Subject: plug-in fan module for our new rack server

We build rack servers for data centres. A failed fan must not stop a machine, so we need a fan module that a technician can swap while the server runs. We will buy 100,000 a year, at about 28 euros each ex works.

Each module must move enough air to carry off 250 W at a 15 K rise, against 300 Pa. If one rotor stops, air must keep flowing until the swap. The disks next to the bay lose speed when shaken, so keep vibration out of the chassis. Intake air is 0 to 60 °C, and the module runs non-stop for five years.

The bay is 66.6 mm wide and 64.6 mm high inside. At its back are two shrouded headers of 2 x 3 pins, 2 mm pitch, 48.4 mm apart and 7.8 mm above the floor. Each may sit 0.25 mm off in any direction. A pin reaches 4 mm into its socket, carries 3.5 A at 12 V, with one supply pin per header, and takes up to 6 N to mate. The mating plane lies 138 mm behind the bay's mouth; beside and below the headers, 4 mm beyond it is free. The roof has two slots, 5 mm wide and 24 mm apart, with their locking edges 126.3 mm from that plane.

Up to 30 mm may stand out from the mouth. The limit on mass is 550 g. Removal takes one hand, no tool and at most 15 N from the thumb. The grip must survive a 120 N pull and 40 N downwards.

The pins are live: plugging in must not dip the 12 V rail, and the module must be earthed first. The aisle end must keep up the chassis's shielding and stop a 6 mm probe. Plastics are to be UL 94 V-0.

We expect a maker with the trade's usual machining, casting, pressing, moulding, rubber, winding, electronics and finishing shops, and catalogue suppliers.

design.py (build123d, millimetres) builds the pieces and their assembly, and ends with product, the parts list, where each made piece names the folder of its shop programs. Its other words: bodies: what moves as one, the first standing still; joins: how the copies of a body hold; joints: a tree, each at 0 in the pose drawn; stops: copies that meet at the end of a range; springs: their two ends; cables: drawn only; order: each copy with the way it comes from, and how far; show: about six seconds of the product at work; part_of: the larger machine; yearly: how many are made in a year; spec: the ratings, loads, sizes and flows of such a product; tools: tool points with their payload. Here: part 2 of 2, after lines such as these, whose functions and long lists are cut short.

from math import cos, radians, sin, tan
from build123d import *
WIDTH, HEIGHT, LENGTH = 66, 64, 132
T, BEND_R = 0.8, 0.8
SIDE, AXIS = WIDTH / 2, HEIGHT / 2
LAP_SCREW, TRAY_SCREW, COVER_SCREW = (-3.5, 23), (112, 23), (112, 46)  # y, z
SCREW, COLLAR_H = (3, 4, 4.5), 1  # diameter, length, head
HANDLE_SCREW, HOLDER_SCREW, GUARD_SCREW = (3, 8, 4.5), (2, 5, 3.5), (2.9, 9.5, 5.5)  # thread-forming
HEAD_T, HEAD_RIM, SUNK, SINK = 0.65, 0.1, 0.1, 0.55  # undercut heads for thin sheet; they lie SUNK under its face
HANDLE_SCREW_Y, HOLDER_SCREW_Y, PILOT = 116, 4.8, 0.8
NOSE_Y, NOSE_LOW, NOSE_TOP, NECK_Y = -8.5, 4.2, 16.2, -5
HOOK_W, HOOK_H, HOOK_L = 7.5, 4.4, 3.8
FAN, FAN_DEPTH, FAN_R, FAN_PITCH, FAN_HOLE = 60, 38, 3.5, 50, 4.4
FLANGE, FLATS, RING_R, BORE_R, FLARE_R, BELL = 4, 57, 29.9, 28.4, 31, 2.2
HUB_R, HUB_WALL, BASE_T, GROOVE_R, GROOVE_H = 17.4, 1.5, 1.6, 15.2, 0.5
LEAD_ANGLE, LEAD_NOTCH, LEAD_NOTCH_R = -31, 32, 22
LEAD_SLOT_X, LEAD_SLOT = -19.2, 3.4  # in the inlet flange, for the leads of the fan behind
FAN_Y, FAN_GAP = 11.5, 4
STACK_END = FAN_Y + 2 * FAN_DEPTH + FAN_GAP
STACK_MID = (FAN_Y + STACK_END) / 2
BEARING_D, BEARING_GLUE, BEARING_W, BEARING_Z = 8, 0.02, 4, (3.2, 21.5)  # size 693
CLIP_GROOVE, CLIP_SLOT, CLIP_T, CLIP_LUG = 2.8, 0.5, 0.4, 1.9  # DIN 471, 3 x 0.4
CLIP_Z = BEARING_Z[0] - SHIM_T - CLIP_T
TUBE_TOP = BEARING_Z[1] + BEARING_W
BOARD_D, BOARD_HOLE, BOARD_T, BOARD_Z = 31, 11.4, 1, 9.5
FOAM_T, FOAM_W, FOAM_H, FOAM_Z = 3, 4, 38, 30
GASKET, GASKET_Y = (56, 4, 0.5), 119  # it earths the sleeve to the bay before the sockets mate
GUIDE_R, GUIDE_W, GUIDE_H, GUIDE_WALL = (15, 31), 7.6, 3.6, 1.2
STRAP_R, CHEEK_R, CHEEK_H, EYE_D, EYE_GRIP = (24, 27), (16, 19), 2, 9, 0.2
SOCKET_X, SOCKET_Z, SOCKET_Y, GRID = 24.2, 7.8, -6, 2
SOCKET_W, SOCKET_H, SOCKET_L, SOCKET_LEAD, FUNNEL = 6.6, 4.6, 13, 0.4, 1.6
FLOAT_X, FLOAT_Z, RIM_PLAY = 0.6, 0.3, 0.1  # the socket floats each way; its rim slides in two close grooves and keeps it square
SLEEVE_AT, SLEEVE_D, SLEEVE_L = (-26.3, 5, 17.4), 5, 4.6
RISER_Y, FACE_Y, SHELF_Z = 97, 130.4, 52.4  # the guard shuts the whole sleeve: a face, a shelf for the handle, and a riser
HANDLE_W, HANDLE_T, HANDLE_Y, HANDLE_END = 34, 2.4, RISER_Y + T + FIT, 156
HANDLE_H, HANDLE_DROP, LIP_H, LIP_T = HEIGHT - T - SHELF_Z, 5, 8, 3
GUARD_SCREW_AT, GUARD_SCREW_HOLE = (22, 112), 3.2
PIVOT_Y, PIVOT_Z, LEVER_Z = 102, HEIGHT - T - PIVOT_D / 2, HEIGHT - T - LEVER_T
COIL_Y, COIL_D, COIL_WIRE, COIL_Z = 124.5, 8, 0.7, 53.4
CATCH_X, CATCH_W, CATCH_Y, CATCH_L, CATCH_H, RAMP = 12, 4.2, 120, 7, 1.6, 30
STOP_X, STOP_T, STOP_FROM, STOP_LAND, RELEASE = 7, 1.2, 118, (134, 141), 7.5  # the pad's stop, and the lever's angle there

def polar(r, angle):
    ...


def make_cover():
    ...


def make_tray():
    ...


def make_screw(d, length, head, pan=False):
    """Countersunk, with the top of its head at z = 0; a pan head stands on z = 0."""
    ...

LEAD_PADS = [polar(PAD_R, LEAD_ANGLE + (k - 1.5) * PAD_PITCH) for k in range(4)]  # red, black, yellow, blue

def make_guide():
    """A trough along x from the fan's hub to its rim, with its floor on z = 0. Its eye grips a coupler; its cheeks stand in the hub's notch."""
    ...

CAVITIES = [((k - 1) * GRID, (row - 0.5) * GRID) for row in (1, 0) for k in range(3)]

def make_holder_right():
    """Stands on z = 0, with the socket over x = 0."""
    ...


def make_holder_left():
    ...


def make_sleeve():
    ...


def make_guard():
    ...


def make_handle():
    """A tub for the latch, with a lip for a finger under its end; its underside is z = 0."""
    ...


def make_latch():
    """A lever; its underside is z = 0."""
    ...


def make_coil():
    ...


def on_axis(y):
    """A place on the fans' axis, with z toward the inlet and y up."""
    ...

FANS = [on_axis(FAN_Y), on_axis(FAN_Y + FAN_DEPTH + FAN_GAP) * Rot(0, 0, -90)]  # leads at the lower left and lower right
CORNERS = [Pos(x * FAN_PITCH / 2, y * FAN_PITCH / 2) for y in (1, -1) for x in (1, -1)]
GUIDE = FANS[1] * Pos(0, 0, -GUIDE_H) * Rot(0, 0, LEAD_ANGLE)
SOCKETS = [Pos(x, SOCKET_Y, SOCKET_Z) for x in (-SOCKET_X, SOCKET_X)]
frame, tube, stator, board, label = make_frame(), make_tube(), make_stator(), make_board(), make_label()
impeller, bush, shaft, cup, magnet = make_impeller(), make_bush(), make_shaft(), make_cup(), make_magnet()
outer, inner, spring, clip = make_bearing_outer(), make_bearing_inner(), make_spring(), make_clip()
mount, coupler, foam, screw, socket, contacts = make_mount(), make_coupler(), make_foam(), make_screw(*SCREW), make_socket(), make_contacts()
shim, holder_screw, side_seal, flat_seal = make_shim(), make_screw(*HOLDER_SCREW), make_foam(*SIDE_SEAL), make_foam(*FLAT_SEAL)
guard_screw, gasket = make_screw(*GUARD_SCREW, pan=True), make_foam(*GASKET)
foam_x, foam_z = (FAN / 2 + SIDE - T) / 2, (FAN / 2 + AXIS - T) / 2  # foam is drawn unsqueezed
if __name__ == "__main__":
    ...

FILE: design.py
    assembly = Compound(children=[
        Location() * make_tray(),  # Tray-1
        Location() * make_cover(),  # Cover-1
        *[Pos(s * (SIDE - SUNK), *at) * Rot(0, s * 90, 0) * screw for s in (-1, 1) for at in (LAP_SCREW, TRAY_SCREW, COVER_SCREW)],  # Screw
        *[fan * frame for fan in FANS],  # Fan frame
        *[fan * tube for fan in FANS],  # Bearing tube
        *[fan * stator for fan in FANS],  # Stator
        *[fan * Pos(0, 0, BOARD_Z) * board for fan in FANS],  # Driver board
        *[fan * label for fan in FANS],  # Label
        *[fan * Pos(0, 0, z) * outer for fan in FANS for z in BEARING_Z],  # Bearing outer ring
        *[fan * Pos(0, 0, z) * inner for fan in FANS for z in BEARING_Z],  # Bearing inner ring
        *[fan * impeller for fan in FANS],  # Impeller
        *[fan * bush for fan in FANS],  # Bush
        *[fan * shaft for fan in FANS],  # Shaft
        *[fan * cup for fan in FANS],  # Rotor cup
        *[fan * magnet for fan in FANS],  # Ring magnet
        *[fan * Pos(0, 0, TUBE_TOP) * spring for fan in FANS],  # Preload spring
        *[fan * Pos(0, 0, CLIP_Z + CLIP_T) * shim for fan in FANS],  # Shim
        *[fan * Pos(0, 0, CLIP_Z) * clip for fan in FANS],  # Circlip
        *[end * corner * mount for end in (on_axis(FAN_Y), on_axis(STACK_END) * Rot(0, 180, 0)) for corner in CORNERS[:2]],  # Rubber mount
        *[on_axis(STACK_MID) * corner * coupler for corner in CORNERS],  # Rubber coupler
        *[Pos(s * foam_x, y, FOAM_Z) * Rot(0, 90, 0) * foam for y in (FAN_Y + FOAM_W / 2, STACK_END - FOAM_W / 2) for s in (-1, 1)],  # Foam strip
        *[Pos(s * foam_x, STACK_MID, AXIS) * Rot(0, 90, 0) * side_seal for s in (-1, 1)],  # Side seal
        *[Pos(0, STACK_MID, AXIS + s * foam_z) * flat_seal for s in (-1, 1)],  # Flat seal
        Pos(-SOCKET_X, 0, T) * make_holder_left(),  # Left holder-1
        Pos(SOCKET_X, 0, T) * make_holder_right(),  # Right holder-1
        *[Pos(s * SOCKET_X, HOLDER_SCREW_Y, SUNK) * Rot(180, 0, 0) * holder_screw for s in (-1, 1)],  # Holder screw
        *[place * socket for place in SOCKETS],  # Socket
        *[place * contacts for place in SOCKETS],  # Socket contacts
        Pos(SLEEVE_AT) * make_sleeve(),  # Lead sleeve-1
        GUIDE * make_guide(),  # Lead guide-1
        Location() * make_guard(),  # Guard-1
        Pos(0, 0, SHELF_Z) * make_handle(),  # Handle-1
        *[Pos(s * GUARD_SCREW_AT[0], GUARD_SCREW_AT[1], SHELF_Z - T) * Rot(180, 0, 0) * guard_screw for s in (-1, 1)],  # Guard screw
        *[Pos(s * (SIDE + GASKET[2] / 2), GASKET_Y, AXIS) * Rot(0, 90, 0) * gasket for s in (-1, 1)],  # EMI gasket
        Pos(0, 0, LEVER_Z) * make_latch(),  # Latch-1
        Pos(0, COIL_Y, COIL_Z) * make_coil(),  # Latch spring-1
        Pos(0, HANDLE_SCREW_Y, HEIGHT - SUNK) * make_screw(*HANDLE_SCREW),  # Handle screw-1
    ])

def lead(colour, d, points):
    """A wire through the points, heading at each from the one before to the one after."""
    points = [Vector(p) for p in points]
    ways = [(points[min(k + 1, len(points) - 1)] - points[max(k - 1, 0)]).normalized() for k in range(len(points))]
    return {"d": d, "finish": f"{colour} plastic", "through": [["carrier", p, way] for p, way in zip(points, ways)]}


def from_pad(fan, k):
    return [(fan * Pos(*LEAD_PADS[k], z)).position for z in (BOARD_Z, FLANGE + 1)]


def through_notch(k):
    """A lead of the front fan leaves the motor base."""
    return (FANS[0] * Pos(*polar(HUB_R - 1, LEAD_ANGLE + (k - 1.5) * LEAD_NOTCH / 5), FLANGE - 1.3)).position


def past_front_fan(k):
    """A lead of the rear fan: along the guide, through the slot in the inlet flange, and through the free corner hole behind its socket."""
    way = [(HUB_R - 0.5, GUIDE_H + CHEEK_H), (CHEEK_R[1], GUIDE_H - GUIDE_WALL), (STRAP_R[0], GUIDE_H / 2), (GUIDE_R[1], GUIDE_H / 2)]
    guide = [(GUIDE * Pos(r, 1.25 * (k - 1.5), z)).position for r, z in way]
    slot, hole = (LEAD_SLOT_X, (LEAD_SLOT - FAN) / 2), (-FAN_PITCH / 2, -FAN_PITCH / 2)
    bundle = [(FANS[0] * Pos(*at, z) * Pos(polar(1, 135 + 90 * k))).position for at, z in ((slot, FAN_DEPTH), (slot, FAN_DEPTH / 2), (hole, 2 * FLANGE), (hole, 0))]
    return [*guide, *bundle]


def to_socket(socket, cavity):
    x, z = CAVITIES[cavity]
    return [(socket * Pos(x, y, z)).position for y in (SOCKET_L + 1.5, SOCKET_L - 0.6)]


LEADS = [("red", 1.4, 0), ("black", 1.4, 3), ("yellow", 1.1, 2), ("blue", 1.1, 5)]  # colour, diameter, cavity
FRONT_LOOPS = [[(-19.5, 9.5, 27), (-23.3, 4.5, 31.5), (-25.4, 3.5, 27), (-25.5, 4.2, 20), (-25.5, 4.2, 15.2), (-23.6, 7.2, 13.2)],
               [(-19, 11, 25.5), (-24, 7.5, 29), (-27.3, 5, 27.5), (-27.1, 4.4, 20), (-27.1, 4.4, 15.2), (-27.4, 9, 12)],
               [(-18.7, 9, 23.6), (-23.5, 5.8, 30), (-26.5, 5, 27), (-25.7, 5.9, 20), (-25.7, 5.9, 15.2), (-24, 8.9, 12)],
               [(-18, 12, 25), (-23.5, 9.5, 25), (-28, 6.5, 25.5), (-27, 5.9, 20), (-27, 5.9, 15.2), (-25.6, 10, 12)]]
cables = []
for k, (colour, d, cavity) in enumerate(LEADS):
    cables.append(lead(colour, d, [*from_pad(FANS[0], k), through_notch(k), *FRONT_LOOPS[k], *to_socket(SOCKETS[0], cavity)]))
    cables.append(lead(colour, d, [*from_pad(FANS[1], k), *past_front_fan(k), *to_socket(SOCKETS[1], cavity)]))
for place in SOCKETS:  # presence loops
    cables.append(lead("black", 1.1, [*to_socket(place, 1)[::-1], (place * Pos(-1, SOCKET_L + 1.5, 4)).position, (place * Pos(1.5, SOCKET_L + 2.5, 2.5)).position, *to_socket(place, 4)]))


def made(folder, material, finish, **more):
    return {"folder": folder, "material": material, "finish": finish, **more}


def bought(name, material, finish, grams, **more):
    return {"bought": name, "material": material, "finish": finish, "grams": grams, **more}


def forming_screw(d, length, head, pitch, grams):
    return bought(f"countersunk small-head thread-forming screw for plastics {d} x {length}, undercut", "steel", "zinc steel", grams,
                  threads=[{"male": True, "d": d, "pitch": -pitch, "from": [0, 0, -HEAD_T], "to": [0, 0, -length]}])


def tapped(*places):
    return [{"male": False, "d": SCREW[0], "pitch": 0.5, "from": [s * (SIDE - T), *at], "to": [s * (SIDE - 2 * T - COLLAR_H), *at]} for s in (-1, 1) for at in places]


def put(names, way=None, travel=0):
    return {"put": names.split(", "), **({"from": way, "travel": travel} if way else {})}


FRONT, REAR, UP, DOWN, LEFT, RIGHT = (0, -1, 0), (0, 1, 0), (0, 0, 1), (0, 0, -1), (-1, 0, 0), (1, 0, 0)
MOTOR = "fan motor stator for fan 60 x 38, 12 V 39.6 W 67 CFM 700 Pa"  # free flow and blocked pressure are the whole fan's
BEARING, SOCKET = "ball bearing 693ZZ, 3 x 8 x 4", "crimp socket connector 2 x 3, 2 mm pitch, 3.5 A, panel mount"


def rotor(n):
    return [*[f"{name}-{n}" for name in ("Impeller", "Bush", "Shaft", "Rotor cup", "Ring magnet", "Preload spring", "Shim", "Circlip")],
            f"Bearing inner ring-{2 * n - 1}", f"Bearing inner ring-{2 * n}"]

def fan_joins(n):
    pairs = [("Fan frame", "Bearing tube", "overmould"), ("Stator", "Bearing tube", "glue"), ("Driver board", "Stator", "solder"),
             ("Label", "Fan frame", "glue"), ("Impeller", "Bush", "overmould"), ("Shaft", "Bush", "press"), ("Rotor cup", "Bush", "press"),
             ("Rotor cup", "Impeller", "glue"), ("Ring magnet", "Rotor cup", "glue"), ("Circlip", "Shaft", "snap")]
    rings = [[f"Bearing outer ring-{k}", f"Bearing tube-{n}", "glue"] for k in (2 * n - 1, 2 * n)]
    return [[f"{a}-{n}", f"{b}-{n}", how] for a, b, how in pairs] + rings

def fan_steps(n):
    # the rotor is balanced to G6.3 with putty in two planes, in the nose and under the magnet, before it goes in
    # impeller and frame are not pushed on, but moulded round bush and tube
    return [{"group": f"rotor {n}", "steps": [put(f"Bush-{n}"), put(f"Impeller-{n}", REAR, 30), put(f"Shaft-{n}", FRONT, 25), put(f"Rotor cup-{n}", FRONT, 35),
                                              put(f"Ring magnet-{n}", FRONT, 30), put(f"Preload spring-{n}", FRONT, 30)]},
            {"group": f"stator {n}", "steps": [put(f"Stator-{n}"), put(f"Driver board-{n}", FRONT, 10)]},
            {"group": f"fan {n}", "steps": [put(f"Bearing tube-{n}"), put(f"Fan frame-{n}", FRONT, 40), put(f"@stator {n}", REAR, 35),
                                            put(f"Bearing outer ring-{2 * n - 1}, Bearing inner ring-{2 * n - 1}", FRONT, 10),
                                            put(f"Bearing outer ring-{2 * n}, Bearing inner ring-{2 * n}", REAR, 20),
                                            put(f"@rotor {n}", REAR, 40), put(f"Shim-{n}", FRONT, 6), put(f"Circlip-{n}", FRONT, 6), put(f"Label-{n}", FRONT, 5)]}]


product = {
    "name": "Hot-plug server fan module",
    "yearly": 100000,
    "part_of": "rack server",
    "pieces": {
        "Tray": made("tray", "galvanised steel DX51D", "zinc steel"),
        "Cover": made("cover", "galvanised steel DX51D", "zinc steel", threads=tapped(LAP_SCREW)),
        "Screw": bought("countersunk small-head screw M3 x 4, undercut, with locking patch", "steel", "zinc steel", 0.25,
                        threads=[{"male": True, "d": SCREW[0], "pitch": 0.5, "from": [0, 0, -HEAD_T], "to": [0, 0, -SCREW[1]]}]),
        "Handle screw": forming_screw(*HANDLE_SCREW, 1.34, 0.4),
        "Holder screw": forming_screw(*HOLDER_SCREW, 0.89, 0.1),
        "Fan frame": made("fan_frame", "PBT-GF30 V0", "black plastic"),
        "Bearing tube": made("bearing_tube", "brass C360", "brass"),
        "Stator": bought(MOTOR, "silicon steel, wound with copper", "copper", 27),
        "Driver board": made("driver_board", "FR4", "green"),
        "Label": made("label", "PET", "white plastic"),
        "Bearing outer ring": bought(BEARING, "bearing steel", "steel", 0.55),
        "Bearing inner ring": bought(BEARING, "bearing steel", "steel", 0.25),
        "Impeller": made("impeller", "PBT-GF30 V0", "black plastic"),
        "Bush": made("bush", "brass C360", "brass"),
        "Shaft": made("shaft", "stainless steel 420", "steel"),
        "Rotor cup": made("rotor_cup", "steel DC01", "zinc steel"),
        "Ring magnet": bought("ring magnet 28.75 x 26.35 x 12, four poles", "bonded neodymium", "dark grey", 7.5),
        "Preload spring": made("preload_spring", "spring steel", "steel"),
        "Shim": bought("shim ring 3 x 6 x 0.5, DIN 988", "steel", "steel", 0.08),
        "Circlip": bought("shaft circlip DIN 471 3 x 0.4", "spring steel", "blackened steel", 0.03, flexible=True),
        "Rubber mount": made("rubber_mount", "silicone", "dark grey rubber"),
        "Rubber coupler": made("rubber_coupler", "silicone", "dark grey rubber"),
        "Foam strip": made("foam_strip", "foam", "#2e302c foam"),
        "Side seal": made("side_seal", "foam", "#2e302c foam"),
        "Flat seal": made("flat_seal", "foam", "#2e302c foam"),
        "Left holder": made("left_holder", "PC-ABS V0", "black plastic"),
        "Right holder": made("right_holder", "PC-ABS V0", "black plastic"),
        "Socket": bought(SOCKET, "nylon V0", "black plastic", 0.3),
        "Socket contacts": bought(SOCKET, "phosphor bronze, gilt", "gold", 0.3),
        "Lead sleeve": bought("shrink sleeve 5 x 4.6", "polyolefin", "black rubber", 0.03),
        "Lead guide": made("lead_guide", "PC-ABS V0", "black plastic"),
        "Guard": made("guard", "galvanised steel DX51D", "zinc steel", threads=tapped(TRAY_SCREW, COVER_SCREW)),
        "Handle": made("handle", "PC-ABS V0", "black plastic"),
        "Guard screw": {"bought": "TAPPING 2.9x9.5"},
        "EMI gasket": bought("self-adhesive EMI gasket 4 x 0.5, conductive fabric over foam", "foam", "grey fabric", 0.05),
        "Latch": made("latch", "PC-ABS V0", "#d98a5a plastic"),
        "Latch spring": made("latch_spring", "spring steel", "steel"),
    },
    "bodies": {"carrier": ["Tray-1"], "front rotor": rotor(1), "rear rotor": rotor(2), "lever": ["Latch-1"]},
    "joins": [*fan_joins(1), *fan_joins(2),
              *[[f"Rubber mount-{k}", other, "snap"] for k in range(1, 5) for other in ("Cover-1", f"Fan frame-{(k + 1) // 2}")],
              *[[f"Rubber coupler-{k}", f"Fan frame-{n}", "snap"] for k in range(1, 5) for n in (1, 2)],
              *[[f"Foam strip-{k}", f"Fan frame-{(k + 1) // 2}", "glue"] for k in range(1, 5)],
              *[[f"{side} seal-{k}", f"Fan frame-{n}", "glue"] for side in ("Side", "Flat") for k in (1, 2) for n in (1, 2)],
              *[[f"EMI gasket-{k}", other, "glue"] for k in (1, 2) for other in ("Cover-1", "Tray-1")],
              ["Lead guide-1", "Rubber coupler-4", "press"], ["Socket-1", "Left holder-1", "snap"], ["Socket-2", "Right holder-1", "snap"]],  # the sockets keep their float
    "joints": [*[{"name": f"{end} fan", "type": "hinge", "on": "carrier", "moves": f"{end} rotor", "at": fan.position, "axis": REAR}
                 for end, fan in zip(("front", "rear"), FANS)],
               {"name": "latch", "type": "hinge", "on": "carrier", "moves": "lever", "at": [0, PIVOT_Y, PIVOT_Z], "axis": LEFT, "range": [0, RELEASE]}],
    "stops": [{"joint": "latch", "at": 0, "between": ["Latch-1", "Cover-1"]}, {"joint": "latch", "at": RELEASE, "between": ["Latch-1", "Handle-1"]}],
    "springs": [{"copy": "Latch spring-1", "from": ["carrier", [0, COIL_Y, COIL_Z]], "to": ["lever", [0, COIL_Y, LEVER_Z]]}],
    "cables": cables,
    "order": [*fan_steps(1), *fan_steps(2),
              {"group": "fans", "steps": [put("@fan 2"), put(", ".join(f"Rubber coupler-{k}" for k in range(1, 5)), FRONT, 22), put("Lead guide-1", FRONT, 25), put("@fan 1", FRONT, 22),
                                          put("Foam strip-1, Foam strip-3, Side seal-1", LEFT, 5), put("Foam strip-2, Foam strip-4, Side seal-2", RIGHT, 5),
                                          put("Flat seal-1", DOWN, 5), put("Flat seal-2", UP, 5)]},
              # the cover lies on its back; here and in the tray the foam slides in between two slip sheets, which are then drawn out
              {"group": "upper half", "steps": [put("Cover-1"), put("@fans", DOWN, 50),
                                                put("Rubber mount-1, Rubber mount-2", FRONT, 32), put("Rubber mount-3, Rubber mount-4", REAR, 60),
                                                put("Latch-1", DOWN, 40), put("Latch spring-1", DOWN, 35), put("Handle-1", DOWN, 40), put("Handle screw-1", UP, 10),
                                                put("Guard-1", DOWN, 40), put("Guard screw-1, Guard screw-2", DOWN, 65), put("Screw-3", LEFT, 6), put("Screw-6", RIGHT, 6)]},
              put("Tray-1"), {**put("Left holder-1, Right holder-1"), "path": [(0, HOOK_L, 0), (0, 0, 35)]}, put("Holder screw-1, Holder screw-2", DOWN, 7),
              put("@upper half", UP, 65),
              *[{**put(f"Socket-{n}, Socket contacts-{n}"), "path": [(0, 0, 10), (0, -20, 0)]} for n in (1, 2)],
              put("Lead sleeve-1", FRONT, 20),  # it is slipped over the leads before they are crimped
              put("Screw-1, Screw-2, EMI gasket-1", LEFT, 6), put("Screw-4, Screw-5, EMI gasket-2", RIGHT, 6)],
    "show": [{"move": {"latch": RELEASE}, "seconds": 0.8}, {"move": {"latch": 0}, "seconds": 0.5},
             {"move": {"front fan": 1800, "rear fan": 1800}, "seconds": 4.7, "steady": True}],
    "spec": {"size": [WIDTH + 2 * GASKET[2], HANDLE_END - NOSE_Y, HEIGHT + CATCH_H], "grams": 490, "volts": 12, "watts": 79,
             "mates": [["Fan frame-1", "fan 60"]],
             "swap": {"pull": REAR, "grip": "Handle-1", "release": "latch", "tools": False},
             "air": {"in": REAR, "watts": 250, "rise": 15},
             "loads": [{"on": "Handle-1", "newtons": 150, "way": REAR, "at": [0, HANDLE_END - LIP_T, SHELF_Z - LIP_H / 2]},
                       {"on": "Handle-1", "newtons": 50, "way": DOWN, "at": [0, HANDLE_END - 2, SHELF_Z + HANDLE_H - HANDLE_DROP]},
                       {"on": "Socket-1", "newtons": 36, "way": REAR, "at": [-SOCKET_X, SOCKET_Y, SOCKET_Z]}],
             "floats": {"Socket-1": FLOAT_Z, "Socket-2": FLOAT_Z},
             "amps": {"Socket contacts-1": 3.3, "Socket contacts-2": 3.3}},  # in by one contact and back by another
}
